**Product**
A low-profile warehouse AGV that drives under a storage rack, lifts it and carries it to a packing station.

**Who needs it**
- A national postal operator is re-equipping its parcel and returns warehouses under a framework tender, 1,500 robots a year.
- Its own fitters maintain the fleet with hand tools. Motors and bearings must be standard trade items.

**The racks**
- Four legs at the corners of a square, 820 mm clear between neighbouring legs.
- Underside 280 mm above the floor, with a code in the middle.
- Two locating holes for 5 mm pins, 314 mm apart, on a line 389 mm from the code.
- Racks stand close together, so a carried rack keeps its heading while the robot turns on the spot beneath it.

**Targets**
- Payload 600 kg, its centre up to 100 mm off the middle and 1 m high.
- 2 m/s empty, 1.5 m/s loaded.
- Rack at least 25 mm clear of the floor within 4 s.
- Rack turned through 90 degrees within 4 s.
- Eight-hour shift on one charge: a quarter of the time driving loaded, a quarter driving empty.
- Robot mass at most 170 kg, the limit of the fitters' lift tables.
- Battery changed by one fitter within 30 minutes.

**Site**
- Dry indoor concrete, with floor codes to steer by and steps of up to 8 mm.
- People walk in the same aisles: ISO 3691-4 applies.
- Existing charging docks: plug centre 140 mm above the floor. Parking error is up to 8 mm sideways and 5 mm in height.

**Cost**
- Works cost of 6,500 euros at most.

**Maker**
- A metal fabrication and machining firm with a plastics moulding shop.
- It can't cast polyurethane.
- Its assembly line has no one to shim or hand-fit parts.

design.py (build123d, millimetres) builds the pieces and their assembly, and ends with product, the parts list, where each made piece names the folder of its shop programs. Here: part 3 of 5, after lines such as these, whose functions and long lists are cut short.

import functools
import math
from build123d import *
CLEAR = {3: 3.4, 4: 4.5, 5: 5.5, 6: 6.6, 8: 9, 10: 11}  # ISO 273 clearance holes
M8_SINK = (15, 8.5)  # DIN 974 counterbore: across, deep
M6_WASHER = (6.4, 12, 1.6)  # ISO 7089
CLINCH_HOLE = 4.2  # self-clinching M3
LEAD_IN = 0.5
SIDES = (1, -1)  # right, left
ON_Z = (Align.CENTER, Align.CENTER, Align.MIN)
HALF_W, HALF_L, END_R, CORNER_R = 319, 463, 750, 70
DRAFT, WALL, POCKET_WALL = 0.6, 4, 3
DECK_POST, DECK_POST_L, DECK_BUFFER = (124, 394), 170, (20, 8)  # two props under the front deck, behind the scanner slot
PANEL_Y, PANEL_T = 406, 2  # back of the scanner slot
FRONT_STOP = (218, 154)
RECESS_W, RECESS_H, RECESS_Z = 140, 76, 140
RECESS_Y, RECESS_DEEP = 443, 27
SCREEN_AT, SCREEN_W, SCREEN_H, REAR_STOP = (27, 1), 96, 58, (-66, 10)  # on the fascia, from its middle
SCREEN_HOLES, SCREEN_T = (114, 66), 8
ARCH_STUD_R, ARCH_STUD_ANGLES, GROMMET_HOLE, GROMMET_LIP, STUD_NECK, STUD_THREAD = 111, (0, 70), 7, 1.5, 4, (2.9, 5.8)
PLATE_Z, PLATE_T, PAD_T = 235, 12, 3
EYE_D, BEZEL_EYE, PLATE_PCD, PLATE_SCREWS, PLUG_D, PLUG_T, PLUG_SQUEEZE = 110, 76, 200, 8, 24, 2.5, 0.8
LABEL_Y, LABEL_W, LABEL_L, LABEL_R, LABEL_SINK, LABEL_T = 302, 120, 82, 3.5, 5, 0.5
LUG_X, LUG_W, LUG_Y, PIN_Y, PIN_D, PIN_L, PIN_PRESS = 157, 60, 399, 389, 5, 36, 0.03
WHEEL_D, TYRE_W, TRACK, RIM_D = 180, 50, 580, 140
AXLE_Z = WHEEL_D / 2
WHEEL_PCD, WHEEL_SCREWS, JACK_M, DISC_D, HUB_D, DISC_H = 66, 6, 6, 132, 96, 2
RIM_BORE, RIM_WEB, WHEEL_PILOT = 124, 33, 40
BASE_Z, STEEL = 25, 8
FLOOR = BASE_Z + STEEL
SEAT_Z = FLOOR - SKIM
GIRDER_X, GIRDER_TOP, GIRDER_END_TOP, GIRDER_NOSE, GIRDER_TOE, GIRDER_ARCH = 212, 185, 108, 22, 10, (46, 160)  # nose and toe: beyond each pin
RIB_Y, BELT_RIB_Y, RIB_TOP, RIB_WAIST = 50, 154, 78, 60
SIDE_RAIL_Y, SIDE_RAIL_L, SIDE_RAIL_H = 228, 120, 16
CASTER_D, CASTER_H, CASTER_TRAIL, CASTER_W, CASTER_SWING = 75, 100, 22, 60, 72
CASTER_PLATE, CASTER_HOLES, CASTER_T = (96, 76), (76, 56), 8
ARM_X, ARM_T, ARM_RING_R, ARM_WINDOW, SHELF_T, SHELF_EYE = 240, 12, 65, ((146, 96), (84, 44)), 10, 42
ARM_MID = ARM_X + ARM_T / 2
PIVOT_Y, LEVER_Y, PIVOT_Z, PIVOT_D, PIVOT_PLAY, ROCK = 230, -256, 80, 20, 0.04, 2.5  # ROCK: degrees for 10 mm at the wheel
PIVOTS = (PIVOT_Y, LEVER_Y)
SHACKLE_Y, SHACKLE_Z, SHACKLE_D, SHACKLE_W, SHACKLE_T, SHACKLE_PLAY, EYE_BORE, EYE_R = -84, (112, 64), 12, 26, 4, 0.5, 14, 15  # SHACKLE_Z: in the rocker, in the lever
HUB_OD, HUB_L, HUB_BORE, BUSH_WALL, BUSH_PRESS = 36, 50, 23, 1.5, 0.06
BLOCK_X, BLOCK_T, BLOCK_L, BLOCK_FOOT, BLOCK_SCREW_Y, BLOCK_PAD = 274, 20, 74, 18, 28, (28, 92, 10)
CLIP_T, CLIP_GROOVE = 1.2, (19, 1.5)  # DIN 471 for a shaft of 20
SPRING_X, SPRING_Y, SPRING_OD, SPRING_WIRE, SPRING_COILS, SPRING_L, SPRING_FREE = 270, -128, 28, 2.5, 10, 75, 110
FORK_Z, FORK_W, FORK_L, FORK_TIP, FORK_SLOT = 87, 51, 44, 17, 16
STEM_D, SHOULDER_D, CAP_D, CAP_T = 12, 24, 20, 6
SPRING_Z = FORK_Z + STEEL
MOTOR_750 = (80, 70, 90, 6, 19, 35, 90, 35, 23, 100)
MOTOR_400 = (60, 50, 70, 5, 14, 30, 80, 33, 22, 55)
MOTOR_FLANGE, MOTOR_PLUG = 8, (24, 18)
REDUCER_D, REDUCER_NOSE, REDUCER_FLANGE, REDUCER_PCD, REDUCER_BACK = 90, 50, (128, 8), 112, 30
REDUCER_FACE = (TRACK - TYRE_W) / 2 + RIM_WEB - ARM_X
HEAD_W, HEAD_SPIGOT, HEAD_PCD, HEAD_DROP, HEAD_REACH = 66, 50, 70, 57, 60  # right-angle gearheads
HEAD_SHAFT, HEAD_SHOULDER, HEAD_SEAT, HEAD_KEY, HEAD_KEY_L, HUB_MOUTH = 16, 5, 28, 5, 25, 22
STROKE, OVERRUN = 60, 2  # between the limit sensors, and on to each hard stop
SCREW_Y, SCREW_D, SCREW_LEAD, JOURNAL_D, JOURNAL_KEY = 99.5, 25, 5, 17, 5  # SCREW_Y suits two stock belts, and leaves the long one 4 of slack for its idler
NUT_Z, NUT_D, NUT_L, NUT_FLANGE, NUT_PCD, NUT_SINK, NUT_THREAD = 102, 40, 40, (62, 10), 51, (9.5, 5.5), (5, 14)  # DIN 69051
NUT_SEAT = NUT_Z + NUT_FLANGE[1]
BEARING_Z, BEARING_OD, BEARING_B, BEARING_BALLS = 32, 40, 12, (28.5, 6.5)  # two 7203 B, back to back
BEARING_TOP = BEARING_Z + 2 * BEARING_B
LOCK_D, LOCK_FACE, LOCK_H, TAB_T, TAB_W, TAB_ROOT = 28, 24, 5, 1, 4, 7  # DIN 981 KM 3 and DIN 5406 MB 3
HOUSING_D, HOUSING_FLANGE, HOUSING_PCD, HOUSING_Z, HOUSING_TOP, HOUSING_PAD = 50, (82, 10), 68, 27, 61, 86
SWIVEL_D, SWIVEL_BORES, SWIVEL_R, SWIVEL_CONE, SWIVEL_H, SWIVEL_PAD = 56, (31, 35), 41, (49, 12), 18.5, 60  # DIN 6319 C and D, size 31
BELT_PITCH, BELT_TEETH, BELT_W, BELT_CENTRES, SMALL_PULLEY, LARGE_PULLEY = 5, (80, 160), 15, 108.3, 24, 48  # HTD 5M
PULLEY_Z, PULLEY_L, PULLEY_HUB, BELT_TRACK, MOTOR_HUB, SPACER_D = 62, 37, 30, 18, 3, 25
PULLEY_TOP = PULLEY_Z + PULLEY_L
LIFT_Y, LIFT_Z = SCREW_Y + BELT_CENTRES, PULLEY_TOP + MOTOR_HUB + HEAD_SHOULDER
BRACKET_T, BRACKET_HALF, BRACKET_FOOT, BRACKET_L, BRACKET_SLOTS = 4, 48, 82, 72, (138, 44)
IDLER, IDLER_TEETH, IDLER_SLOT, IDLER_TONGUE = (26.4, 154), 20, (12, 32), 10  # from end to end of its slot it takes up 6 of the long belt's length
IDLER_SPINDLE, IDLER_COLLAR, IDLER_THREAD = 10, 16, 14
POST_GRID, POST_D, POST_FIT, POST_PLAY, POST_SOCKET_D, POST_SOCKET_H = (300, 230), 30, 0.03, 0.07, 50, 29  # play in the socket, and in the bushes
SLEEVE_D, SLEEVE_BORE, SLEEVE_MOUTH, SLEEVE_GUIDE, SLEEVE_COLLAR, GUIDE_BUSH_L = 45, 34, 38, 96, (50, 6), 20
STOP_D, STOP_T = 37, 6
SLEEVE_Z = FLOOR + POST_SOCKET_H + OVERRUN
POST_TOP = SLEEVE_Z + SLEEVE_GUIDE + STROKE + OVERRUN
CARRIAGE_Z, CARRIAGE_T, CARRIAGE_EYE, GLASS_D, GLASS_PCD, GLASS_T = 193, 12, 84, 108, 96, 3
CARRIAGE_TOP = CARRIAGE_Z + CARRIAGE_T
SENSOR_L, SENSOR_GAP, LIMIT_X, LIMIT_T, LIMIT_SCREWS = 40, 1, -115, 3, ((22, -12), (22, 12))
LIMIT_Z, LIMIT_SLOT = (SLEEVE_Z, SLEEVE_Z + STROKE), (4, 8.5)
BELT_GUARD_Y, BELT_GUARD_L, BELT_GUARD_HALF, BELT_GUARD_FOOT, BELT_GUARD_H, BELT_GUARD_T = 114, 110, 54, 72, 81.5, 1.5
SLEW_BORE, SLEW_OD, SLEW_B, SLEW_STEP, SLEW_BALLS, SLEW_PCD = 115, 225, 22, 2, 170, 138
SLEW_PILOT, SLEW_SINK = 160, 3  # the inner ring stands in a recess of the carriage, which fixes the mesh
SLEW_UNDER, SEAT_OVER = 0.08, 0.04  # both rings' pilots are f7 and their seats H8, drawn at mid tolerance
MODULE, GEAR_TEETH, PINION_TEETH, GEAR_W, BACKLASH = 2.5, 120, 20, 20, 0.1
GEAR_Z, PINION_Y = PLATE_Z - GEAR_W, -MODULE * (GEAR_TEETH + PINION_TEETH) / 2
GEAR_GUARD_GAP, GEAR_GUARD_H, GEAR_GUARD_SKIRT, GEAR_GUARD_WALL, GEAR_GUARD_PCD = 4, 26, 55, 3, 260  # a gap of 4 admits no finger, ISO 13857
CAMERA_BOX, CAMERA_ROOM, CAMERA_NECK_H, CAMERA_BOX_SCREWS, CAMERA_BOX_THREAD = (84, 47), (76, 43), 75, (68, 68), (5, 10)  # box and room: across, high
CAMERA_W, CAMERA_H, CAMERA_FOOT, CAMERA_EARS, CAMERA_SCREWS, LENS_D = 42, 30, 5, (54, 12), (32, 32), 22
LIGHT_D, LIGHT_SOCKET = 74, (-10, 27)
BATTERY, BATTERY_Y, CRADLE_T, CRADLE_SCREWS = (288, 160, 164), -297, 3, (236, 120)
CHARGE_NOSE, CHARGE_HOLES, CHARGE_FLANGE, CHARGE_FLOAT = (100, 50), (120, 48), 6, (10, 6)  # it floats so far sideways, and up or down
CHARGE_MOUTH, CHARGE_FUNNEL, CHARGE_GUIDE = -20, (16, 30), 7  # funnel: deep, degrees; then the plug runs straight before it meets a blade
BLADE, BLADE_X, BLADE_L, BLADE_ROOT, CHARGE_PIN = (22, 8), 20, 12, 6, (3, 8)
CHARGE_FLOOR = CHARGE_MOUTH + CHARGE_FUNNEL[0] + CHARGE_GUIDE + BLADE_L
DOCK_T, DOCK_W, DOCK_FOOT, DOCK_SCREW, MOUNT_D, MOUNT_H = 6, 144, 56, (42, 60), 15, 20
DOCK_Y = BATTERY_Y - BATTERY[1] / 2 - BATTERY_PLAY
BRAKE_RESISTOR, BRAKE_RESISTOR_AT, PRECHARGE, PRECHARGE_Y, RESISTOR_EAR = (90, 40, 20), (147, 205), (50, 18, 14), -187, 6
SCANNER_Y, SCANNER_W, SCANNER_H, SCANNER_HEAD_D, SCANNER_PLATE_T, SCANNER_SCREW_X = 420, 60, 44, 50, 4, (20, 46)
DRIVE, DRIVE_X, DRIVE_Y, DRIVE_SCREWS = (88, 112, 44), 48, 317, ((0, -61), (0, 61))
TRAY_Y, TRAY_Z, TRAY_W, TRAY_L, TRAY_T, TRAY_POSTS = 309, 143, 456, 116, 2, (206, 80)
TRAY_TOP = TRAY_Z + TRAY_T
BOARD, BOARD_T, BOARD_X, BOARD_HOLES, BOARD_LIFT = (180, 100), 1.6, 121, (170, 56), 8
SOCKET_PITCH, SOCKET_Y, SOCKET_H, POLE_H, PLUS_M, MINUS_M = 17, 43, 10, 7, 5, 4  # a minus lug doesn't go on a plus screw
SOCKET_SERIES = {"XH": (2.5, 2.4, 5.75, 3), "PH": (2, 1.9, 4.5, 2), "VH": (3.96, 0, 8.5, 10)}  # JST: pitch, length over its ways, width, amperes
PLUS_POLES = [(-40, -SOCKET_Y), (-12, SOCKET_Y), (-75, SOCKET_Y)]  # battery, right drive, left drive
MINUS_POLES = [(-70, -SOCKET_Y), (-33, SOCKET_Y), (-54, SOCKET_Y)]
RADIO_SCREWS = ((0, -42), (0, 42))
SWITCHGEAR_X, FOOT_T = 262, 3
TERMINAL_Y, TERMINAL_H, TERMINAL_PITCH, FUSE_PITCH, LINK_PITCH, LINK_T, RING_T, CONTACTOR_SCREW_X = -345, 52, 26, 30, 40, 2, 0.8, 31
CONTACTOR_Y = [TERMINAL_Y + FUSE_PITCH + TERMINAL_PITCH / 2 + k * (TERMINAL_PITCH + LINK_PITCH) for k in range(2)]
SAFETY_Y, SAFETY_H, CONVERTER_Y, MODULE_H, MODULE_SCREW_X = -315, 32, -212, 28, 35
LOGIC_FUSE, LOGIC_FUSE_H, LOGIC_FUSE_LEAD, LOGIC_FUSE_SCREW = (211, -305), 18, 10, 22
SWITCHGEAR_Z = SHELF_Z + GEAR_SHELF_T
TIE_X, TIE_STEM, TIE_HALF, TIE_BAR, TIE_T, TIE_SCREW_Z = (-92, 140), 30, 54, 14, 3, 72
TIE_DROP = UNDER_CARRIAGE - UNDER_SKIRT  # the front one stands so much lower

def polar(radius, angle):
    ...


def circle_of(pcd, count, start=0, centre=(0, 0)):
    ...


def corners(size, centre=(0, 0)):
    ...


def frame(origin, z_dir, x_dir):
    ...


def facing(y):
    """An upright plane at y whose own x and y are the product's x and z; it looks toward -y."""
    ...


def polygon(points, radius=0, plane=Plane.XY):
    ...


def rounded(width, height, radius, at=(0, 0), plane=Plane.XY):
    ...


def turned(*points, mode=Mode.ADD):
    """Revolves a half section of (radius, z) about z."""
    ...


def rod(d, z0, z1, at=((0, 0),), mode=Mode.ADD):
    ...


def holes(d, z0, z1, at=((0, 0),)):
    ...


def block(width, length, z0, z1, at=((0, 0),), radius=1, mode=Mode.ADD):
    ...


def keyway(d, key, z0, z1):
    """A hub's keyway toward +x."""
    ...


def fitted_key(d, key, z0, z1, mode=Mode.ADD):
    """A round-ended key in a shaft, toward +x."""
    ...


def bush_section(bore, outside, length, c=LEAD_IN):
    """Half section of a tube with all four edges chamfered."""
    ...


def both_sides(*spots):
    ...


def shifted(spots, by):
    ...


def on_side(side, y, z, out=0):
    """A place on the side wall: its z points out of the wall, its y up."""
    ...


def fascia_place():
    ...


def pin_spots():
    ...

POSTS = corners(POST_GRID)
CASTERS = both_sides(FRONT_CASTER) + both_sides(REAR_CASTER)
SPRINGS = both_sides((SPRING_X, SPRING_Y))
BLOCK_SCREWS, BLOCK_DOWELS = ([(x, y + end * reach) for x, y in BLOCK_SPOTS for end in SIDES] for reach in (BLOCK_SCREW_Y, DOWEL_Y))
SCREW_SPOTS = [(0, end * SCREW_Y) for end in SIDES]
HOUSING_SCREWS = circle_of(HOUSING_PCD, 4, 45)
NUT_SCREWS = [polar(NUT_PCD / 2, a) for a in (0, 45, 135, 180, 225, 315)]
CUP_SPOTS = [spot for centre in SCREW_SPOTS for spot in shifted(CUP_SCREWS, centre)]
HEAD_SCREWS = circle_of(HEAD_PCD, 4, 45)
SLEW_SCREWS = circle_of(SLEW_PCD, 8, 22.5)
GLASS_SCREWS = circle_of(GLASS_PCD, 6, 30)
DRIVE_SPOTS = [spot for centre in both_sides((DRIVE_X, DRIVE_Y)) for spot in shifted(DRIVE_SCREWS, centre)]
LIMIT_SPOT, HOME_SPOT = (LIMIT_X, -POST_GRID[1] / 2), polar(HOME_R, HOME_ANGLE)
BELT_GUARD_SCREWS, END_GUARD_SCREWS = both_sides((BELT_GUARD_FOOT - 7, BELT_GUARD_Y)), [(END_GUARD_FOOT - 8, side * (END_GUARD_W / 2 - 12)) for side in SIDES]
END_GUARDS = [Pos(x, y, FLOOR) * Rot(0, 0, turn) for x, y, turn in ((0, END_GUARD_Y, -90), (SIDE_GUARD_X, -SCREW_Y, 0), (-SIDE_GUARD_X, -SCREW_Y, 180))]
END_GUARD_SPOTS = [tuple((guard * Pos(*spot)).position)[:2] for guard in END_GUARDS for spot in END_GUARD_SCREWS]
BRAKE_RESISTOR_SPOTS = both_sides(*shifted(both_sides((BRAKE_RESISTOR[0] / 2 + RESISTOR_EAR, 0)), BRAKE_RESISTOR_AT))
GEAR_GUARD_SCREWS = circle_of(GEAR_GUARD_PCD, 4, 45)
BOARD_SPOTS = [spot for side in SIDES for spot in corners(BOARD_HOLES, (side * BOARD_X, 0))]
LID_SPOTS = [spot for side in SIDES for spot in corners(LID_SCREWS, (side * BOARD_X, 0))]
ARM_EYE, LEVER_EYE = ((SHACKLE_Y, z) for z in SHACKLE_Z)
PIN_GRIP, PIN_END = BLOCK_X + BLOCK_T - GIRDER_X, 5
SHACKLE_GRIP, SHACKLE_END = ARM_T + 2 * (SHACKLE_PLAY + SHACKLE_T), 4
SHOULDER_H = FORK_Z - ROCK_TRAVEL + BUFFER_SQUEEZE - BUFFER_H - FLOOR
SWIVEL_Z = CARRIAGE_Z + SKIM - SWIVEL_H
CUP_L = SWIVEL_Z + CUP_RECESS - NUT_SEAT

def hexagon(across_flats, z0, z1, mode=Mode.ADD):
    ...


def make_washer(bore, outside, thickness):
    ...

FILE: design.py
def make_spherical_washer():
    """In place in its conical seat, which stands on z = 0."""
    centre = SWIVEL_CONE[1] - SWIVEL_CONE[0] / 2 * math.tan(math.radians(30)) + SWIVEL_R / math.cos(math.radians(30))
    with BuildPart() as washer:
        add(make_washer(SWIVEL_BORES[0], SWIVEL_D, SWIVEL_H))
        with Locations((0, 0, centre)):
            Sphere(SWIVEL_R, mode=Mode.INTERSECT)
    return washer.part


def make_rubber_mount():
    """Its stud points to -z."""
    with BuildPart() as mount:
        rod(MOUNT_D, 0, MOUNT_H)
        rod(4, -CHARGE_FLANGE, 0)
        holes(4, MOUNT_H - 5, MOUNT_H)
    return mount.part


def make_deck_buffer():
    with BuildPart() as buffer:
        rod(DECK_BUFFER[0], 0, DECK_BUFFER[1])
        fillet(buffer.edges().sort_by(Axis.Z)[-1], 2)
        rod(6, -10, 0)
    return buffer.part


def make_circlip(bore, outside, thickness, eye=2):
    with BuildPart() as clip:
        add(make_washer(bore, outside, thickness))
        block(3, outside, 0, thickness, [(0, outside / 2)], mode=Mode.SUBTRACT)
        holes(eye, 0, thickness, both_sides((3.5, (bore + outside) / 4 - 0.4)))
    return clip.part


def make_standoff(m, across_flats, length, stud):
    with BuildPart() as standoff:
        hexagon(across_flats, 0, length)
        rod(m, -stud, 0)
        holes(m, length - min(length - 1.5, 12), length)
    return standoff.part


def make_clinch_nut():
    with BuildPart() as nut:
        rod(6.3, 0, 1.5)
        rod(CLINCH_HOLE, -0.9, 0)
        holes(3, -0.9, 1.5)
    return nut.part


def make_grommet():
    """In a wall whose outer face lies on z = 0."""
    with BuildPart() as grommet:
        turned(*[(r, z - WALL - GROMMET_LIP) for r, z in bush_section(STUD_NECK, GROMMET_HOLE + 3, WALL + 2 * GROMMET_LIP)])
        turned((GROMMET_HOLE / 2, 0), (GROMMET_HOLE, 0), (GROMMET_HOLE, -WALL), (GROMMET_HOLE / 2, -WALL), mode=Mode.SUBTRACT)
    return grommet.part


def make_ball_stud():
    with BuildPart() as stud:
        rod(STUD_THREAD[0], GROMMET_LIP, GROMMET_LIP + STUD_THREAD[1])
        rod(STUD_NECK, -WALL - 3, GROMMET_LIP)
        with Locations((0, 0, -WALL - 3.2)):
            Sphere(3)
        hexagon(2, -WALL - 7, -WALL - 3, Mode.SUBTRACT)
    return stud.part


def make_pivot_bush():
    r = (HUB_BORE + BUSH_PRESS) / 2
    with BuildPart() as bush:
        turned((PIVOT_D / 2, -15), (r - 0.2, -15), (r, -14.4), (r, 0), (15, 0), (15, BUSH_WALL), (PIVOT_D / 2 + LEAD_IN, BUSH_WALL), (PIVOT_D / 2, 1))
    return bush.part


def make_wrapped_bush(bore, seat, length):
    with BuildPart() as bush:
        turned(*bush_section(bore, seat + BUSH_PRESS, length, 0.3))
    return bush.part


# ---------------------------------------------------------------- motors and reducers: the shaft points to +z
def make_motor_stator(motor):
    side, spigot, pcd, m, shaft, _, length, *_ = motor
    with BuildPart() as stator:
        block(side, side, -length, 0, radius=4)
        block(side / 3, side / 3, -length, -MOTOR_FLANGE, corners((0.9 * side, 0.9 * side)), 5, Mode.SUBTRACT)
        turned((0, 0), (spigot / 2, 0), (spigot / 2, 2.5), (spigot / 2 - LEAD_IN, 3), (0, 3))
        holes(CLEAR[m], -MOTOR_FLANGE, 0, circle_of(pcd, 4, 45))
        holes(side / 2 + 1, 10 - length, -14)
        holes(shaft + 0.1, -length, 3)
    return stator.part


def make_motor_rotor(motor):
    """Keyed shaft with its magnets, the brake's disc and the encoder's disc."""
    side, _, _, m, shaft, reach, length, brake, encoder, _ = motor
    with BuildPart() as rotor:
        rod(shaft, -length - brake - encoder / 2, reach)
        rod(side / 2, 10.2 - length, -14.2)
        rod(0.6 * side, -length - 7, -length - 2)
        rod(0.4 * side, -length - brake - 8, -length - brake - 7)
        fitted_key(shaft, m, 8, reach - 2)
    return rotor.part


def make_motor_brake(motor):
    side, _, _, _, shaft, _, length, brake, *_ = motor
    with BuildPart() as case:
        block(side, side, -length - brake, -length, radius=4)
        block(side / 3, side / 3, -length - brake, -length, corners((0.9 * side, 0.9 * side)), 5, Mode.SUBTRACT)
        holes(0.6 * side + 2, -length - 7.2, -length)
        holes(shaft + 2, -length - brake, -length)
    return case.part


def make_motor_encoder(motor):
    side, *_, length, brake, encoder, _ = motor
    with BuildPart() as cap:
        rod(side - 4, -length - brake - encoder, -length - brake)
        fillet(cap.edges().sort_by(Axis.Z)[0], 3)
        holes(side - 10, 3 - length - brake - encoder, -length - brake)
    return cap.part


def motor_plugs(motor):
    """Middles of the power plug and the encoder plug."""
    side, *_, length, brake, encoder, power = motor
    return [Vector(0, (side + MOTOR_PLUG[1]) / 2 - sunk, z) for sunk, z in ((0, -power), (2, -length - brake - encoder / 2))]


def make_motor_plug():
    with BuildPart() as plug:
        Box(*MOTOR_PLUG, 16)
        chamfer(plug.edges().filter_by(Axis.X).group_by(Axis.Y)[-1], 3)
    return plug.part


def motor_seat(motor):
    """Cuts the spigot's recess and the tapped holes for a motor whose flange lies on z = 0."""
    _, spigot, pcd, m, *_ = motor
    holes(spigot + 0.04, 0, 4)
    holes(m, 0, 15, circle_of(pcd, 4, 45))


def make_reducer_input(motor, length):
    """The keyed hub that takes the motor's shaft, with the first pinion's stem."""
    _, _, _, m, shaft, reach, *_ = motor
    with BuildPart() as hub:
        rod(shaft + 16, 6, reach + 3)
        rod(14, reach + 3, length)
        holes(shaft, 6, reach + 0.5)
        keyway(shaft, m, 6, reach + 0.5)
    return hub.part


def make_reducer_housing():
    with BuildPart() as housing:
        r = REDUCER_D / 2 - 0.02
        turned((0, -REDUCER_FLANGE[1]), (REDUCER_FLANGE[0] / 2, -REDUCER_FLANGE[1]), (REDUCER_FLANGE[0] / 2, 0), (r, 0), (r, REDUCER_NOSE - 1), (r - 1, REDUCER_NOSE), (0, REDUCER_NOSE))
        block(MOTOR_750[0], MOTOR_750[0], -REDUCER_BACK, -REDUCER_FLANGE[1], radius=4)
        holes(CLEAR[8], -REDUCER_FLANGE[1], 0, circle_of(REDUCER_PCD, 6))
        holes(MOTOR_750[4] + 16.1, -REDUCER_BACK, 14)
        holes(80.1, 13.9, REDUCER_NOSE)
        holes(84.1, 25.9, 44.1)  # output bearings
        with Locations((0, 0, -REDUCER_BACK)):
            motor_seat(MOTOR_750)
    return housing.part


def make_reducer_output():
    with BuildPart() as carrier:
        r = WHEEL_PILOT / 2 - 0.02
        turned((7.05, 14), (40, 14), (40, 26), (42, 26), (42, 44), (40, 44), (40, REDUCER_FACE), (r, REDUCER_FACE), (r, REDUCER_FACE + 3.5), (r - LEAD_IN, REDUCER_FACE + 4), (0, REDUCER_FACE + 4), (0, 30.1), (7.05, 30.1))
        holes(8, REDUCER_FACE - 15, REDUCER_FACE, circle_of(WHEEL_PCD, WHEEL_SCREWS))
    return carrier.part


HEAD_INPUT = frame((HEAD_REACH, 0, -HEAD_DROP), (-1, 0, 0), (0, -1, 0))


def make_gearhead_case():
    with BuildPart() as case:
        block(HEAD_W, HEAD_W, -14, 0, radius=5)
        rod(HEAD_W - 6, -HEAD_DROP, -14)
        block(HEAD_W, HEAD_W, -HEAD_DROP - HEAD_W / 2, HEAD_W / 2 - HEAD_DROP, radius=3)
        turned((0, 0), (HEAD_SPIGOT / 2 - 0.02, 0), (HEAD_SPIGOT / 2 - 0.02, 3.5), (HEAD_SPIGOT / 2 - LEAD_IN, 4), (0, 4))
        extrude(rounded(MOTOR_400[0], MOTOR_400[0], 4, plane=Plane(HEAD_INPUT)), HEAD_REACH - HEAD_W / 2)
        holes(6, -14, 0, HEAD_SCREWS)
        holes(20.1, -HEAD_DROP - 15, 4)
        holes(44.1, -30.1, -3.9)
        with Locations(HEAD_INPUT):
            motor_seat(MOTOR_400)
            holes(MOTOR_400[4] + 16.1, 0, MOTOR_400[5] + 3.1)
            holes(14.1, 0, HEAD_REACH)
    return case.part


HEAD_END = HEAD_SHOULDER + HEAD_SEAT - 0.5


def make_gearhead_shaft():
    with BuildPart() as shaft:
        r = HEAD_SHAFT / 2
        turned((0, -HEAD_DROP - 14), (10, -HEAD_DROP - 14), (10, -30), (22, -30), (22, -4), (10, -4), (10, HEAD_SHOULDER), (r, HEAD_SHOULDER), (r, HEAD_END - LEAD_IN), (r - LEAD_IN, HEAD_END), (0, HEAD_END))
        fitted_key(HEAD_SHAFT, HEAD_KEY, HEAD_SHOULDER + 1, HEAD_SHOULDER + 1 + HEAD_KEY_L)
        holes(6, HEAD_END - 16, HEAD_END)
    return shaft.part


# ---------------------------------------------------------------- casters: the plate's top lies on z = 0
def make_caster_plate():
    with BuildPart() as plate:
        block(*CASTER_PLATE, -CASTER_T, 0, radius=8)
        holes(CLEAR[8], -CASTER_T, 0, corners(CASTER_HOLES))
        turned((0, -CASTER_T), (12, -CASTER_T), (12, -14), (20, -14), (20, -18), (0, -18))  # king pin
    return plate.part


CASTER_AXLE = frame((0, -CASTER_TRAIL, CASTER_D / 2 - CASTER_H), (1, 0, 0), (0, 1, 0))


def make_caster_fork():
    """A swivel race with one leg between the two wheels."""
    y, z = -CASTER_TRAIL, CASTER_D / 2 - CASTER_H
    with BuildPart() as fork:
        turned((12.05, -CASTER_T), (31, -CASTER_T), (31, -19), (28, -22), (0, -22), (0, -18.1), (20.05, -18.1), (20.05, -13.9), (12.05, -13.9))
        extrude(polygon([(24, -20), (-26, -20), (y - 15, z - 14), (y + 13, z - 14)], 3, Plane.YZ), 7, both=True)
        with Locations(CASTER_AXLE):
            holes(12.1, -7, 7)
    return fork.part


def make_caster_wheel():
    with BuildPart() as wheels:
        rod(CASTER_D, 7.2, CASTER_W / 2)
        fillet(wheels.edges().filter_by(GeomType.CIRCLE), 2)
        turned((10, CASTER_W / 2), (12, CASTER_W / 2 - 3), (25, CASTER_W / 2 - 3), (27, CASTER_W / 2), mode=Mode.SUBTRACT)
        rod(12, 0, 8)
        mirror(about=Plane.XY)
    return wheels.part


# ---------------------------------------------------------------- ball screws, belts and bearings
KEY_SPAN, SCREW_TOP = (PULLEY_Z + 3, PULLEY_TOP - 2), NUT_Z + NUT_L + STROKE + OVERRUN


def make_ball_screw():
    with BuildPart() as screw:
        rod(SCREW_D, PULLEY_TOP, SCREW_TOP)
        rod(JOURNAL_D, BASE_Z, PULLEY_TOP)
        ends = screw.edges().filter_by(GeomType.CIRCLE).sort_by(Axis.Z)
        chamfer([ends[0], ends[-1]], LEAD_IN)
        fitted_key(JOURNAL_D, JOURNAL_KEY, *KEY_SPAN, Mode.SUBTRACT)
        block(TAB_W, TAB_W, BASE_Z, BEARING_Z + TAB_T, [(TAB_ROOT - 0.1 + TAB_W / 2, 0)], 0.3, Mode.SUBTRACT)  # for the tab washer
    return screw.part


def make_screw_key():
    with BuildPart() as key:
        fitted_key(JOURNAL_D, JOURNAL_KEY, *KEY_SPAN)
    return key.part


def make_ball_nut():
    with BuildPart() as nut:
        rod(NUT_FLANGE[0], 0, NUT_FLANGE[1])
        rod(NUT_D - 0.04, 0, NUT_L)
        chamfer(nut.edges().sort_by(Axis.Z)[-1], 1)
        holes(SCREW_D, 0, NUT_L)
        holes(CLEAR[5], 0, NUT_FLANGE[1], NUT_SCREWS)
        holes(NUT_SINK[0], 0, NUT_SINK[1], NUT_SCREWS)
    return nut.part


def make_lock_nut():
    with BuildPart() as nut:
        turned((JOURNAL_D / 2, 0), (LOCK_FACE / 2, 0), (LOCK_D / 2, 1.2), (LOCK_D / 2, LOCK_H), (JOURNAL_D / 2, LOCK_H))
        block(TAB_W, TAB_W, 0, LOCK_H, circle_of(LOCK_D, 4), 0.3, Mode.SUBTRACT)
    return nut.part


def make_tab_washer():
    """One tab lies in the screw's slot, and one is bent into the nut's."""
    with BuildPart() as washer:
        rod(LOCK_FACE, 0, TAB_T)  # without its spare tabs
        holes(JOURNAL_D + 0.1, 0, TAB_T)
        reach = LOCK_FACE / 2 + 0.1 + TAB_T
        block(reach - TAB_ROOT, TAB_W - 0.2, 0, TAB_T, [((reach + TAB_ROOT) / 2, 0)], 0.3)
        block(TAB_T, TAB_W - 0.2, 0, LOCK_H, [(reach - TAB_T / 2, 0)], 0.3)
    return washer.part


def race(inner, outer, z0, z1, ball_circle, ball, ball_z):
    """A bearing ring; the row of balls is drawn as one ridge on the inner ring."""
    outside = inner > ball_circle
    with BuildSketch(Plane.XZ) as section:
        with Locations((inner / 2, z0)):
            Rectangle((outer - inner) / 2, z1 - z0, align=Align.MIN)
        chamfer(section.vertices(), 0.6)
        with Locations((ball_circle / 2, ball_z)):
            Circle(ball / 2 + 0.05 * outside, mode=Mode.SUBTRACT if outside else Mode.ADD)
    revolve(section.sketch, Axis.Z)


def make_screw_bearing_inner():
    with BuildPart() as ring:
        race(JOURNAL_D, 26, 0, BEARING_B, *BEARING_BALLS, BEARING_B / 2)
    return ring.part


def make_screw_bearing_outer():
    with BuildPart() as ring:
        race(31, BEARING_OD, 0, BEARING_B, *BEARING_BALLS, BEARING_B / 2)
    return ring.part


def make_slewing_inner_ring():
    with BuildPart() as ring:
        race(SLEW_BORE, SLEW_BALLS - 1, LEAD_IN, SLEW_B, SLEW_BALLS, 10, (SLEW_B + SLEW_STEP) / 2)
        turned(*[(r, z - SLEW_SINK) for r, z in bush_section(SLEW_BORE, SLEW_PILOT - SLEW_UNDER, 2 * SLEW_SINK)])
        holes(CLEAR[8], -SLEW_SINK, SLEW_B, SLEW_SCREWS)
        holes(M8_SINK[0], SLEW_B - M8_SINK[1], SLEW_B, SLEW_SCREWS)
    return ring.part


def make_slewing_outer_ring():
    with BuildPart() as ring:
        race(SLEW_BALLS + 1, SLEW_OD - SLEW_UNDER, SLEW_STEP, SLEW_B + SLEW_STEP, SLEW_BALLS, 10, (SLEW_B + SLEW_STEP) / 2)
        holes(8, 0, SLEW_B + SLEW_STEP, circle_of(PLATE_PCD, PLATE_SCREWS))
    return ring.part


def pitch_radius(teeth):
    return teeth * BELT_PITCH / (2 * math.pi)


def belt_track(teeth, z):
    """Teeth for a round-tooth belt, between two flanges; a groove lies on each axis."""
    d = 2 * (pitch_radius(teeth) - 0.57)
    rod(d, z, z + BELT_TRACK)
    holes(3.4, z, z + BELT_TRACK, circle_of(d - 1, teeth))
    for flange in (z, z + BELT_TRACK - 1):
        rod(d + 6, flange, flange + 1)


def make_screw_pulley():
    """Teeth down on the front screw, teeth up on the rear one."""
    with BuildPart() as pulley:
        belt_track(LARGE_PULLEY, 0)
        rod(PULLEY_HUB, 0, PULLEY_L)
        holes(JOURNAL_D, 0, PULLEY_L)
        keyway(JOURNAL_D, JOURNAL_KEY, 0, PULLEY_L)
    return pulley.part


def make_motor_pulley():
    """One track for each screw's belt."""
    end = MOTOR_HUB + PULLEY_L
    with BuildPart() as pulley:
        for z in (MOTOR_HUB, end - BELT_TRACK):
            belt_track(SMALL_PULLEY, z)
        rod(PULLEY_HUB, 0, end)
        holes(HEAD_SHAFT, 0, end)
        holes(HUB_MOUTH, HEAD_SEAT, end)
        keyway(HEAD_SHAFT, HEAD_KEY, 0, end)
    return pulley.part


IDLER_Z = PULLEY_TOP - BELT_TRACK
IDLER_L = LIFT_Z - BRACKET_T - IDLER_Z


def make_idler_pulley():
    with BuildPart() as pulley:
        belt_track(IDLER_TEETH, 0)
        holes(IDLER_SPINDLE + 0.1, 0, BELT_TRACK)
        holes(IDLER_COLLAR + 0.1, 2.9, BELT_TRACK - 2.9)
    return pulley.part


def make_idler_spindle():
    with BuildPart() as spindle:
        rod(IDLER_SPINDLE, 0, IDLER_L)
        rod(IDLER_COLLAR, 3, BELT_TRACK - 3)  # its two bearings
        hexagon(IDLER_COLLAR, BELT_TRACK + 0.5, IDLER_L)
        holes(6, IDLER_L - IDLER_THREAD, IDLER_L)
    return spindle.part


# The wheels of each belt, anticlockwise from the motor's: centre and teeth
SHORT_LOOP = (((0, LIFT_Y), SMALL_PULLEY), (SCREW_SPOTS[0], LARGE_PULLEY))
LONG_LOOP = (((0, LIFT_Y), SMALL_PULLEY), (SCREW_SPOTS[1], LARGE_PULLEY), (IDLER, IDLER_TEETH))


def belt_wraps(loop):
    """For each wheel: centre, pitch radius, the bearing at which the belt meets it, its wrap in degrees, and the length of belt up to there from the tooth at the very front."""
    rims = [(Vector(centre), pitch_radius(teeth)) for centre, teeth in loop]
    spans = [(b - a, ra - rb) for (a, ra), (b, rb) in zip(rims, rims[1:] + rims[:1])]
    leaves = [math.degrees(math.atan2(span.Y, span.X) - math.acos(step / span.length)) for span, step in spans]
    wraps, length = [], rims[0][1] * math.radians(leaves[-1] - 90)
    for k, ((centre, r), (span, step)) in enumerate(zip(rims, spans)):
        wrap = (leaves[k] - leaves[k - 1]) % 360
        wraps.append((centre, r, leaves[k - 1], wrap, length))
        length += r * math.radians(wrap) + math.sqrt(span.length ** 2 - step ** 2)
    return wraps


def in_mesh(k):
    """The turn that brings the grooves of the long belt's k-th wheel under its teeth."""
    _, r, meets, _, length = belt_wraps(LONG_LOOP)[k]
    return Rot(0, 0, math.remainder(meets - math.degrees(length / r), math.degrees(BELT_PITCH / r)))


def make_belt(count, loop):
    """In place round its wheels."""
    wraps = belt_wraps(loop)

    def tooth(along):
        centre, r, meets, wrap, length = [w for w in wraps if w[-1] <= along][-1]
        turn = min(wrap, math.degrees((along - length) / r))
        return centre + Vector(polar(r - 1.05, meets + turn)) + Vector(polar(along - length - r * math.radians(turn), meets + turn + 90))

    first = math.ceil(wraps[0][-1] / BELT_PITCH)
    with BuildPart() as belt:
        with BuildSketch():
            for out, mode in ((1.17, Mode.ADD), (-0.57, Mode.SUBTRACT)):
                with BuildLine():
                    for (centre, r, meets, wrap, _), (beyond, next_r, *_) in zip(wraps, wraps[1:] + wraps[:1]):
                        arc = CenterArc(centre, r + out, meets, wrap)
                        Line(arc @ 1, beyond + Vector(polar(next_r + out, meets + wrap)))
                make_face(mode=mode)
            with Locations(*[tooth((first + k) * BELT_PITCH) for k in range(count)]):
                Circle(1.5)
        extrude(amount=BELT_W / 2, both=True)
    return belt.part


# ---------------------------------------------------------------- bought electrics
BATTERY_PLUGS = {"plus": (1, TERMINAL_Y - BATTERY_Y, 136.5), "minus": (1, -10, 133), "data": (-1, -10, 133), "charge": (1, -48, 104)}  # side, y, z; each is coded, and all lie behind the strap
DRIVE_PLUGS = {"wheel": (22, -42), "resistor": (22, -22), "second": (22, -4), "stop": (22, 12), "plus": (22, 30), "minus": (8, 30), "brakes": (8, 12), "brake link": (-8, -4),
               "wheel encoder": (-22, -22), "stop link": (-22, -4), "second encoder": (-22, 12), "bus link": (-22, 30), "bus": (-22, 48)}
SAFETY_PLUGS = [(x, y) for y in (24, 0, -24) for x in (22, 11, 0, -11, -22)]
CONVERTER_PLUGS, RELAY_PLUGS = ([(x, y) for x in (18, 0, -18)] for y in (-29, 0))


def make_battery():
    width, length, height = BATTERY
    with BuildPart() as pack:
        Box(width, length, height, align=ON_Z)
        fillet(pack.edges(), 5)
        extrude(rounded(110, 60, 8, (0, height / 2), facing(-length / 2)), -24, mode=Mode.SUBTRACT)
        block(116, 5, height / 2 - 7, height / 2 + 7, [(0, 3.5 - length / 2)])  # handle
        for side, y, z in BATTERY_PLUGS.values():
            block(22, 20, z - 9, z + 9, [(side * (width / 2 + 7), y)], 3)
    return pack.part


def make_servo_drive():
    """Two channels, on a cold plate that lies on the chassis; each row of plugs shares one strip across the top."""
    width, length, height = DRIVE
    with BuildPart() as drive:
        block(width, length + 20, 0, FOOT_T, radius=3)
        block(width, length, FOOT_T, height, radius=3)
        block(3, 4, FOOT_T + 3, height, [(side * width / 2, 8 * k) for side in SIDES for k in range(-6, 7)], mode=Mode.SUBTRACT)
        block(60, 10, height, height + SOCKET_H, sorted({(0, y) for _, y in DRIVE_PLUGS.values()}))
        holes(CLEAR[4], 0, FOOT_T, DRIVE_SCREWS)
    return drive.part


def foot(screw_x, length):
    block(2 * screw_x + 11, length, 0, FOOT_T, radius=4)
    holes(CLEAR[4], 0, FOOT_T, both_sides((screw_x, 0)))


def make_contactor():
    terminals = [(0, end * TERMINAL_PITCH / 2) for end in SIDES]
    with BuildPart() as contactor:
        foot(CONTACTOR_SCREW_X, 18)
        rod(42, 0, TERMINAL_H - 3)
        rod(13, 0, TERMINAL_H, terminals)
        block(36, 3, 0, TERMINAL_H + 8)  # barrier between the poles
        block(10, 12, 28, 38, [(-22, 0)])  # coil plug
        holes(6, TERMINAL_H - 12, TERMINAL_H, terminals)
    return contactor.part


def make_terminal_post():
    with BuildPart() as post:
        foot(CONTACTOR_SCREW_X, 22)
        turned((0, 0), (11, 0), (9, TERMINAL_H), (0, TERMINAL_H))
        holes(6, TERMINAL_H - 12, TERMINAL_H)
    return post.part


def make_main_fuse():
    with BuildPart() as fuse:
        block(12, FUSE_PITCH + 12, 0, LINK_T, radius=2)
        block(12, 12, -2, 6)
        holes(CLEAR[6], 0, LINK_T, [(0, end * FUSE_PITCH / 2) for end in SIDES])
    return fuse.part


def make_logic_fuse():
    with BuildPart() as holder:
        foot(LOGIC_FUSE_SCREW, 12)
        block(32, 14, 0, LOGIC_FUSE_H, radius=2)
        block(11, 4, LOGIC_FUSE_H, LOGIC_FUSE_H + 8)  # the blade fuse
    return holder.part


def make_resistor(length, width, height):
    """Wound in a ribbed aluminium case; the leads leave its top."""
    with BuildPart() as resistor:
        foot(length / 2 + RESISTOR_EAR, width)
        block(length, width, 0, height, radius=2)
        for z in range(FOOT_T + 1, height - 2, 4):
            block(length, 3, z, z + 2, [(0, side * width / 2) for side in SIDES], mode=Mode.SUBTRACT)
    return resistor.part


LUG_MOUTH, RING_MOUTH = frame((0, 22, 4.5), (0, 1, 0), (1, 0, 0)), frame((0, 21, 2.3), (0, 1, 0), (1, 0, 0))


def make_cable_lug(m):
    with BuildPart() as lug:
        block(12, 20, 0, LINK_T, [(0, 4)], 4)
        with Locations(LUG_MOUTH):
            rod(8, -13, 0)
        holes(CLEAR[m], 0, LINK_T)
    return lug.part


def make_ring_terminal():
    with BuildPart() as ring:
        rod(11.6, 0, RING_T)
        block(4, 14, 0, RING_T, [(0, 7)])
        with Locations(RING_MOUTH):
            rod(4.3, -10, 0)
        holes(CLEAR[6], 0, RING_T)
    return ring.part


def make_safety_controller():
    with BuildPart() as case:
        foot(MODULE_SCREW_X, 30)
        block(60, 70, 0, SAFETY_H, radius=3)
        block(9, 10, SAFETY_H, SAFETY_H + SOCKET_H, SAFETY_PLUGS)
    return case.part


def make_brake_relay():
    with BuildPart() as case:
        foot(MODULE_SCREW_X, 18)
        block(60, 22, 0, MODULE_H, radius=2)
        block(10, 12, MODULE_H, MODULE_H + SOCKET_H, RELAY_PLUGS)
    return case.part


def make_converter():
    with BuildPart() as case:
        foot(MODULE_SCREW_X, 30)
        block(58, 74, 0, MODULE_H, radius=3)
        block(3, 58, 20, MODULE_H, [(6 * k, 9) for k in range(-4, 5)], mode=Mode.SUBTRACT)
        block(12, 8, MODULE_H, MODULE_H + SOCKET_H, CONVERTER_PLUGS)
    return case.part


def make_radio():
    with BuildPart() as case:
        block(26, 94, 0, 2, radius=3)
        block(26, 74, 0, 20, radius=3)
        block(12, 6, 20, 26)
        holes(CLEAR[3], 0, 2, RADIO_SCREWS)
    return case.part


def make_antenna():
    with BuildPart() as antenna:
        turned((0, 0), (4.5, 0), (4.5, 10), (3.5, 12), (3, 38), (2, 40), (0, 40))
    return antenna.part


def make_board_socket(series="XH", ways=4):
    """JST, with its plug in it."""
    pitch, ends, width, _ = SOCKET_SERIES[series]
    with BuildPart() as socket:
        block(pitch * ways + ends, width, 0, 7, radius=0.3)
        block(pitch * ways + ends - 1.7, width - 1.65, 7, SOCKET_H, radius=0.3)
    return socket.part


def make_board_terminal(m):
    with BuildPart() as terminal:
        block(10, 10, 0, POLE_H, radius=0.5)
        holes(m, 0, POLE_H)
    return terminal.part


CAMERA_PLUG = frame((10, CAMERA_W / 2 + 8, 14), (0, 1, 0), (1, 0, 0))
CAMERA_FIXING, CAMERA_THREADS = ([corners(CAMERA_EARS)[k] for k in pair] for pair in ((0, 3), (1, 2)))  # back to back, each is screwed to the other


def make_camera():
    with BuildPart() as camera:
        block(CAMERA_EARS[0] + 10, CAMERA_EARS[1] + 10, 0, CAMERA_FOOT, radius=3)
        block(CAMERA_W, CAMERA_W, 0, CAMERA_H, radius=4)
        turned((0, CAMERA_H), (LENS_D / 2, CAMERA_H), (LENS_D / 2, CAMERA_H + 20), (9, CAMERA_H + 20), (7, CAMERA_H + 17), (0, CAMERA_H + 18.5))
        with Locations(CAMERA_PLUG):
            rod(11, -9, 0)
        holes(CLEAR[3], 0, CAMERA_FOOT, CAMERA_FIXING)
        holes(3, 0, CAMERA_FOOT, CAMERA_THREADS)
        holes(3, CAMERA_H - 8, CAMERA_H, corners(CAMERA_SCREWS))
    return camera.part


def make_inductive_sensor():
    """M8 x 1; it senses at z = 0, and its cable leaves at the top."""
    with BuildPart() as sensor:
        rod(8, 0, SENSOR_L - 4)
        rod(6, 0, SENSOR_L)
    return sensor.part


SCANNER_PLUGS = [frame((-SCANNER_W / 2 - 8, y, 18), (-1, 0, 0), (0, 1, 0)) for y in (-20, -6)]


def make_scanner_body():
    with BuildPart() as body:
        block(SCANNER_W, SCANNER_W, 0, SCANNER_H, radius=5)
        with Locations(*SCANNER_PLUGS):
            rod(11, -9, 0)
        holes(4, 0, 9, both_sides((SCANNER_SCREW_X[0], 0)))
    return body.part


def make_scanner_hood():
    with BuildPart() as hood:
        r = SCANNER_HEAD_D / 2
        turned((0, 0), (r, 0), (r, 8), (r - 4, 42), (r - 7, 45), (0, 45))
    return hood.part


CHARGE_PLUG = frame((CHARGE_NOSE[0] / 2, 0, CHARGE_FLANGE + 5), (1, 0, 0), (0, 1, 0))

def make_charging_socket():
    """Its flange lies on z = 0 and its mouth looks toward -z. The funnel gathers 9 each way, and has centred the socket on the plug before any contact meets;
    the small pins, CAN and the docking sense, make last."""
    (deep, angle), (pin_d, pin_l) = CHARGE_FUNNEL, CHARGE_PIN
    gather = deep * math.tan(math.radians(angle))
    with BuildPart() as socket:
        block(*CHARGE_NOSE, CHARGE_MOUTH, CHARGE_FLANGE + MOUNT_H - 3, radius=4)  # under a hard push its back meets the bracket
        block(*[size + 4 * play + 2 for size, play in zip(CHARGE_NOSE, CHARGE_FLOAT)], 0, CHARGE_FLANGE, radius=5)
        extrude(rounded(CHARGE_NOSE[0] - 4, CHARGE_NOSE[1] - 4, 12, plane=Plane.XY.offset(CHARGE_MOUTH)), deep, taper=angle, mode=Mode.SUBTRACT)
        block(*[size - 4 - 2 * gather for size in CHARGE_NOSE], CHARGE_MOUTH, CHARGE_FLOOR, radius=12 - gather, mode=Mode.SUBTRACT)
        with Locations(*[(0, y, CHARGE_FLOOR - pin_l + pin_d / 2) for y in (-9, 0, 9)]):
            Cylinder(pin_d / 2, pin_l, align=ON_Z)
            Cone(0.4, pin_d / 2, pin_d / 2, align=(Align.CENTER, Align.CENTER, Align.MAX))
        holes(4, 0, CHARGE_FLANGE, corners(CHARGE_HOLES))
        block(BLADE[0] - 0.04, BLADE[1] - 0.04, CHARGE_FLOOR, CHARGE_FLOOR + BLADE_ROOT, both_sides((BLADE_X, 0)), 2, Mode.SUBTRACT)
    return socket.part


def make_charging_contact():
    with BuildPart() as blade:
        block(*BLADE, -BLADE_L, BLADE_ROOT, radius=2)
        chamfer(blade.edges().group_by(Axis.Z)[0], 1.5)
    return blade.part


def make_display():
    with BuildPart() as module:
        block(SCREEN_W + 9, SCREEN_H + 9, -SCREEN_T, 0)
        block(SCREEN_HOLES[0] + 8, SCREEN_HOLES[1] + 8, -SCREEN_T - BOARD_T, -SCREEN_T, radius=3)
        block(14, 8, -SCREEN_T - SOCKET_H, -SCREEN_T)
        holes(3.2, -SCREEN_T - BOARD_T, -SCREEN_T, corners(SCREEN_HOLES))
    return module.part


STOP_DEEP, BUTTON_DEEP, SPEAKER_DEEP = 24, 26, 14


def make_stop_body():
    with BuildPart() as body:
        turned((0, -STOP_DEEP), (10, -STOP_DEEP), (10, -13), (11, -13), (11, 0), (14, 0), (14, 6), (13, 7), (0, 7))
    return body.part


def make_stop_head():
    with BuildPart() as head:
        rod(30, 12, 26)
        fillet(head.edges().sort_by(Axis.Z)[-1], 6)
        rod(18, 7, 12)
    return head.part


def make_panel_unit(d, well):
    """A button, switch or socket in a threaded barrel: the bezel lies on z = 0, with a well round or for its works."""
    with BuildPart() as unit:
        r = d / 2
        turned((0, -BUTTON_DEEP), (r - 1, -BUTTON_DEEP), (r - 1, -14), (r, -14), (r, 0), (r + 1.5, 0), (r + 1, 1.5), (r - 2, 1.5), (r - 2, 1.5 - well), (r - 3, 1.5 - well), (r - 3, 2.5 - well), (0, 2.5 - well))
    return unit.part


def make_speaker():
    with BuildPart() as speaker:
        turned((0, -SPEAKER_DEEP), (10, -SPEAKER_DEEP), (10, -8), (18, -3), (18, 0), (15, 0), (6, -4), (0, -3))
    return speaker.part


def make_dowel(length):
    with BuildPart() as pin:
        rod(PIN_D, 0, length)
        chamfer(pin.edges().filter_by(GeomType.CIRCLE), LEAD_IN)
    return pin.part


# ---------------------------------------------------------------- places
OVER, ABOUT = Rot(180, 0, 0), Rot(0, 0, 180)
ENDS = (Location(), ABOUT)  # front, rear


def up(spots, z):
    return [Pos(x, y, z) for x, y in spots]


def down(spots, z):
    return [Pos(x, y, z) * OVER for x, y in spots]


def each(places, *within):
    """Every place of within, on each of places."""
    return [place * inner for place in places for inner in within]


def lengthwise(x, thickness):
    """Right and left places of a plate that is drawn in y and z, with its inner face at x."""
    return [frame((start, 0, 0), (1, 0, 0), (0, 1, 0)) for start in (x, -x - thickness)]


def outward(x, y=0, z=AXLE_Z):
    return [frame((side * x, y, z), (side, 0, 0), (0, side, 0)) for side in SIDES]


def behind(radius):
    """How far behind the bowed wall's face a flat ring of that radius seats."""
    return Pos(0, 0, -WALL - radius ** 2 / (2 * END_R)) * OVER


WHEELS, REDUCERS, WHEEL_MOTORS = outward((TRACK - TYRE_W) / 2), outward(ARM_X), outward(ARM_X - REDUCER_BACK)
LIFT_HEAD, TURN_HEAD = frame((0, LIFT_Y, LIFT_Z), (0, 0, -1), (-1, 0, 0)), Pos(0, PINION_Y, CARRIAGE_Z)
TURN_SHAFT = TURN_HEAD * Rot(0, 0, 180 / PINION_TEETH)
SMALL_MOTORS = each((LIFT_HEAD, TURN_HEAD), HEAD_INPUT)
SCREW_AXES = up(SCREW_SPOTS, 0)
SCREW_SHAFTS = [SCREW_AXES[0], SCREW_AXES[1] * in_mesh(1)]
HUBS, PINS, BLOCKS = ([place for y in PIVOTS for place in outward(x, y, PIVOT_Z)] for x in (ARM_MID + 1 - HUB_L / 2, GIRDER_X, BLOCK_X))
SHACKLE_PINS = [outward(ARM_MID - SHACKLE_GRIP / 2, SHACKLE_Y, z)[k] for k in range(2) for z in SHACKLE_Z]
CAMERAS = each(up([(0, 0)], FLOOR + CAMERA_NECK_H + CAMERA_H), Location(), Rot(0, 180, 0))
LIGHTS = [CAMERAS[0] * Pos(0, 0, CAMERA_H), CAMERAS[1] * Pos(0, 0, CAMERA_H + CAMERA_NECK_H - CAMERA_ROOM[1])]
BOARDS = up([(-BOARD_X, TRAY_Y), (BOARD_X, TRAY_Y)], TRAY_TOP + BOARD_LIFT)  # control, distribution
TERMINALS = up([(SWITCHGEAR_X, TERMINAL_Y)] + [(SWITCHGEAR_X, y + end * TERMINAL_PITCH / 2) for y in CONTACTOR_Y for end in (-1, 1)], SWITCHGEAR_Z + TERMINAL_H)
FASCIA, LINER = ABOUT * fascia_place(), ABOUT * Location(facing(RECESS_Y)) * Pos(0, RECESS_Z)
PANEL = Location(facing(PANEL_Y))
CHARGER = frame((0, DOCK_Y - DOCK_T - MOUNT_H - CHARGE_FLANGE, RECESS_Z), (0, 1, 0), (1, 0, 0))
PLUS, MINUS = ([BOARDS[1] * Pos(x, y, BOARD_T) * ENDS[y < 0] for x, y in poles] for poles in (PLUS_POLES, MINUS_POLES))
STOPS = [PANEL * Pos(*FRONT_STOP) * OVER, FASCIA * Pos(*REAR_STOP)]
LIMITS = [frame((SLEEVE_D / 2 + SENSOR_GAP - POST_GRID[0] / 2, LIMIT_SPOT[1], z), (1, 0, 0), (0, 1, 0)) for z in LIMIT_Z]
TIES = [Pos(x, 0) * Location(facing(-RIB_Y - STEEL / 2)) for x in TIE_X] + [Pos(TIE_X[0], 0, -TIE_DROP) * ABOUT * Location(facing(-BELT_RIB_Y - STEEL / 2))]

at = {
    "Base plate": up([(0, 0)], BASE_Z),
    "Girder": lengthwise(GIRDER_X, STEEL),
    "Cross rib": [Location(facing(y + STEEL / 2)) for y in (RIB_Y, -RIB_Y, -BELT_RIB_Y)],
    "Belt rib": [Location(facing(BELT_RIB_Y + STEEL / 2))],
    "Side rail": [on_side(side, end * SIDE_RAIL_Y, FLOOR + SIDE_RAIL_H / 2, -WALL - STEEL) for side in SIDES for end in SIDES],
    "Post socket": up(POSTS, FLOOR),
    # rockers, wheels and casters
    **dict.fromkeys(("Rocker arm", "Caster lever"), lengthwise(ARM_X, ARM_T)),
    "Rocker hub": HUBS,
    "Caster shelf": [place * end for place, end in zip(up(CASTERS, CASTER_H), 2 * ENDS)],
    "Spring fork": [Pos(*SPRINGS[0], FORK_Z), Pos(*SPRINGS[1], SPRING_Z) * Rot(0, 180, 0)],
    "Pivot bush": each(HUBS, OVER, Pos(0, 0, HUB_L)),
    "Pivot pin": PINS,
    "Pivot circlip": each(PINS, Pos(0, 0, CLIP_T - CLIP_GROOVE[1]) * OVER, Pos(0, 0, PIN_GRIP + CLIP_GROOVE[1] - CLIP_T)),
    "Pivot block": BLOCKS,
    "Pivot block dowel": up(BLOCK_DOWELS, BASE_Z),
    "Pivot block screw": up(BLOCK_SCREWS, SEAT_Z + BLOCK_FOOT),
    "Shackle bush": [place * Pos(*eye) for eye in (ARM_EYE, LEVER_EYE) for place in lengthwise(ARM_X, ARM_T)],
    "Shackle plate": each(SHACKLE_PINS[1::2], Location(), Pos(0, 0, SHACKLE_GRIP - SHACKLE_T)),
    "Shackle pin": SHACKLE_PINS,
    "Shackle circlip": each(SHACKLE_PINS, OVER, Pos(0, 0, SHACKLE_GRIP)),
    "Spring post": up(SPRINGS, FLOOR),
    "Stop buffer": up(SPRINGS, FLOOR + SHOULDER_H),
    "Rocker spring": up(SPRINGS, SPRING_Z),
    "Spring cap": up(SPRINGS, SPRING_Z + SPRING_L),
    "Spring cap screw": up(SPRINGS, SPRING_Z + SPRING_L + CAP_T),
    **dict.fromkeys(("Hub reducer housing", "Hub reducer output"), REDUCERS),
    "Hub reducer screw": each(REDUCERS, *down(circle_of(REDUCER_PCD, 6), -REDUCER_FLANGE[1])),
    **dict.fromkeys(("Hub reducer input", "Wheel motor stator", "Wheel motor rotor", "Wheel motor brake", "Wheel motor encoder"), WHEEL_MOTORS),
    "Wheel motor plug": each(WHEEL_MOTORS, *map(Pos, motor_plugs(MOTOR_750))),
    "Wheel motor screw": each(WHEEL_MOTORS, *down(circle_of(MOTOR_750[2], 4, 45), -MOTOR_FLANGE)),
    **dict.fromkeys(("Wheel rim", "Tyre"), WHEELS),
    "Wheel screw": each(WHEELS, *up(circle_of(WHEEL_PCD, WHEEL_SCREWS), TYRE_W - M8_SINK[1])),
    **dict.fromkeys(("Caster plate", "Caster fork"), up(CASTERS, CASTER_H)),
    "Caster wheel": each(up(CASTERS, CASTER_H), CASTER_AXLE),
    "Caster screw": each(up(CASTERS, CASTER_H), *down(corners(CASTER_HOLES), -CASTER_T)),
    # lift
    "Guide post": up(POSTS, FLOOR),
    "Post screw": down(POSTS + SPRINGS, BASE_Z),
    "Stop washer": up(POSTS, POST_TOP),
    "Stop washer screw": up(POSTS, POST_TOP + STOP_T),
    "Bearing housing": SCREW_AXES,
    **dict.fromkeys(("Ball screw", "Screw key"), SCREW_SHAFTS),
    "Bearing housing screw": each(SCREW_AXES, *up(HOUSING_SCREWS, SEAT_Z + HOUSING_FLANGE[1])),
    **dict.fromkeys(("Screw bearing inner ring", "Screw bearing outer ring"), each(SCREW_AXES, Pos(0, 0, BEARING_Z), Pos(0, 0, BEARING_Z + BEARING_B))),
    "Bearing circlip": up(SCREW_SPOTS, BEARING_TOP),
    "Tab washer": each(SCREW_SHAFTS, Pos(0, 0, BEARING_Z) * OVER),
    "Lock nut": each(SCREW_SHAFTS, Pos(0, 0, BEARING_Z - TAB_T) * OVER),
    "Pulley spacer": up(SCREW_SPOTS, BEARING_TOP),
    "Screw pulley": [SCREW_SHAFTS[0] * Pos(0, 0, PULLEY_Z), SCREW_SHAFTS[1] * Pos(0, 0, PULLEY_TOP) * OVER],
    "Lift belt": up([(0, 0)], PULLEY_Z + BELT_TRACK / 2),
    "Long lift belt": up([(0, 0)], PULLEY_TOP - BELT_TRACK / 2),
    **dict.fromkeys(("Idler pulley", "Idler spindle"), [Pos(*IDLER, IDLER_Z) * in_mesh(2)]),
    "Idler washer": up([IDLER], LIFT_Z),
    "Idler screw": up([IDLER], LIFT_Z + M6_WASHER[2]),
    "Ball nut": up(SCREW_SPOTS, NUT_Z),
    "Ball nut screw": each(SCREW_AXES, *down(NUT_SCREWS, NUT_Z + NUT_SINK[1])),
    "Nut housing": up(SCREW_SPOTS, NUT_SEAT),
    **dict.fromkeys(("Conical seat", "Spherical washer"), up(SCREW_SPOTS, SWIVEL_Z)),
    "Nut housing screw": up(CUP_SPOTS, NUT_SEAT + CUP_L),
    "Lift bracket": up([(0, LIFT_Y)], FLOOR),
    "Lift bracket screw": up(corners(BRACKET_SLOTS, (0, LIFT_Y)), FLOOR + BRACKET_T),
    **dict.fromkeys(("Lift gearhead case", "Lift gearhead shaft"), [LIFT_HEAD]),
    "Lift gearhead screw": each([LIFT_HEAD], *up(HEAD_SCREWS, BRACKET_T)),
    "Motor pulley": [LIFT_HEAD * Pos(0, 0, HEAD_SHOULDER)],
    "Shaft washer": each((LIFT_HEAD, TURN_HEAD), Pos(0, 0, HEAD_SHOULDER + HEAD_SEAT)),
    "Shaft screw": each((LIFT_HEAD, TURN_HEAD), Pos(0, 0, HEAD_SHOULDER + HEAD_SEAT + 1.5)),
    **dict.fromkeys(("Lift gearhead input", "Lift motor stator", "Lift motor rotor", "Lift motor brake", "Lift motor encoder"), SMALL_MOTORS[:1]),
    "Lift motor plug": each(SMALL_MOTORS[:1], *map(Pos, motor_plugs(MOTOR_400))),
    "Small motor screw": each(SMALL_MOTORS, *down(circle_of(MOTOR_400[2], 4, 45), -MOTOR_FLANGE)),
    "Belt guard": up([(0, BELT_GUARD_Y)], FLOOR),
    "Belt guard screw": up(BELT_GUARD_SCREWS, FLOOR + BELT_GUARD_T),
    "Pulley guard": END_GUARDS,
    "Pulley guard screw": up(END_GUARD_SPOTS, FLOOR + BELT_GUARD_T),
    "Sensor bracket": up([LIMIT_SPOT], FLOOR),
    "Sensor bracket screw": up(shifted(LIMIT_SCREWS, LIMIT_SPOT), FLOOR + LIMIT_T),
    "Inductive sensor": LIMITS + down([HOME_SPOT], GEAR_Z - SENSOR_GAP),
    "Sensor nut": [frame((x, LIMIT_SPOT[1], z), (side, 0, 0), (0, 1, 0)) for z in LIMIT_Z for side, x in zip(SIDES, (LIMIT_X + LIMIT_T, LIMIT_X))] + up([HOME_SPOT], CARRIAGE_TOP) + down([HOME_SPOT], CARRIAGE_Z),
    "Carriage": up([(0, 0)], CARRIAGE_Z),
    "Guide sleeve": up(POSTS, SLEEVE_Z),
    "Guide bush": down(POSTS, SLEEVE_Z + GUIDE_BUSH_L + 1) + up(POSTS, SLEEVE_Z + SLEEVE_GUIDE - GUIDE_BUSH_L - 1),
    # turntable
    "Turn gearhead case": [TURN_HEAD],
    "Turn gearhead shaft": [TURN_SHAFT],
    "Turn gearhead screw": each([TURN_HEAD], *up(HEAD_SCREWS, CARRIAGE_T)),
    **dict.fromkeys(("Turn gearhead input", "Turn motor stator", "Turn motor rotor", "Turn motor brake", "Turn motor encoder"), SMALL_MOTORS[1:]),
    "Turn motor plug": each(SMALL_MOTORS[1:], *map(Pos, motor_plugs(MOTOR_400))),
    "Pinion": [TURN_SHAFT * Pos(0, 0, HEAD_SHOULDER)],
    **dict.fromkeys(("Slewing bearing inner ring", "Slewing bearing outer ring"), up([(0, 0)], CARRIAGE_TOP)),
    "Slewing bearing screw": up(SLEW_SCREWS, CARRIAGE_TOP + SLEW_B - M8_SINK[1]),
    "Camera window": up([(0, 0)], CARRIAGE_TOP - SLEW_SINK),
    "Window bezel": up([(0, 0)], CARRIAGE_TOP - SLEW_SINK + GLASS_T),
    "Window screw": up(GLASS_SCREWS, CARRIAGE_TOP - SLEW_SINK + 2 * GLASS_T),
    "Gear guard": up([(0, 0)], CARRIAGE_TOP),
    "Gear guard screw": up(GEAR_GUARD_SCREWS, CARRIAGE_TOP + GEAR_GUARD_WALL),
    "Ring gear": up([(0, 0)], GEAR_Z),
    "Load plate": up([(0, 0)], PLATE_Z),
    "Plate screw": up(circle_of(PLATE_PCD, PLATE_SCREWS), PLATE_Z + PLATE_T),
    "Plate pad": up([(0, 0)], PLATE_Z + PLATE_T),
    "Pad plug": up(circle_of(PLATE_PCD, PLATE_SCREWS), PLATE_Z + PLATE_T),
    "Rating plate": up([(0, LABEL_Y)], PLATE_Z + PLATE_T - LABEL_SINK),
    "Locating pin": up(pin_spots(), PLATE_Z),
    # cameras
    "Camera bracket": up([(0, 0)], FLOOR),
    "Floor window": up([(0, 0)], FLOOR),
    "Camera bracket screw": down(corners(CAMERA_BOX_SCREWS), BASE_Z),
    "Code camera": CAMERAS,
    "Camera screw": each(CAMERAS, *up(CAMERA_FIXING, CAMERA_FOOT)),
    "Light board": LIGHTS,
    "Light socket": each(LIGHTS, *down([LIGHT_SOCKET], 0)),
    **{name: each([light], *up(corners(CAMERA_SCREWS), BOARD_T)) for name, light in zip(("Light screw", "Floor light screw"), LIGHTS)},
    # electrics on the chassis
    "Servo drive": up(both_sides((DRIVE_X, DRIVE_Y)), FLOOR),
    "Servo drive screw": up(DRIVE_SPOTS, FLOOR + FOOT_T),
    "Brake resistor": up(both_sides(BRAKE_RESISTOR_AT), FLOOR),
    "Brake resistor screw": up(BRAKE_RESISTOR_SPOTS, FLOOR + FOOT_T),
    "Tray post": up(corners(TRAY_POSTS, (0, TRAY_Y)), FLOOR),
    "Electronics tray": [Pos(0, TRAY_Y, TRAY_Z) * Rot(0, 0, 90)],
    "Tray screw": up(corners(TRAY_POSTS, (0, TRAY_Y)), TRAY_TOP),
    "Board standoff": up(shifted(BOARD_SPOTS, (0, TRAY_Y)), TRAY_Z),
    "Clinch nut": down(shifted([*LID_SPOTS, *RADIO_SCREWS], (0, TRAY_Y)), TRAY_Z),
    "Control board": BOARDS[:1],
    "Distribution board": BOARDS[1:],
    "Board screw": up(shifted(BOARD_SPOTS, (0, TRAY_Y)), TRAY_TOP + BOARD_LIFT + BOARD_T),
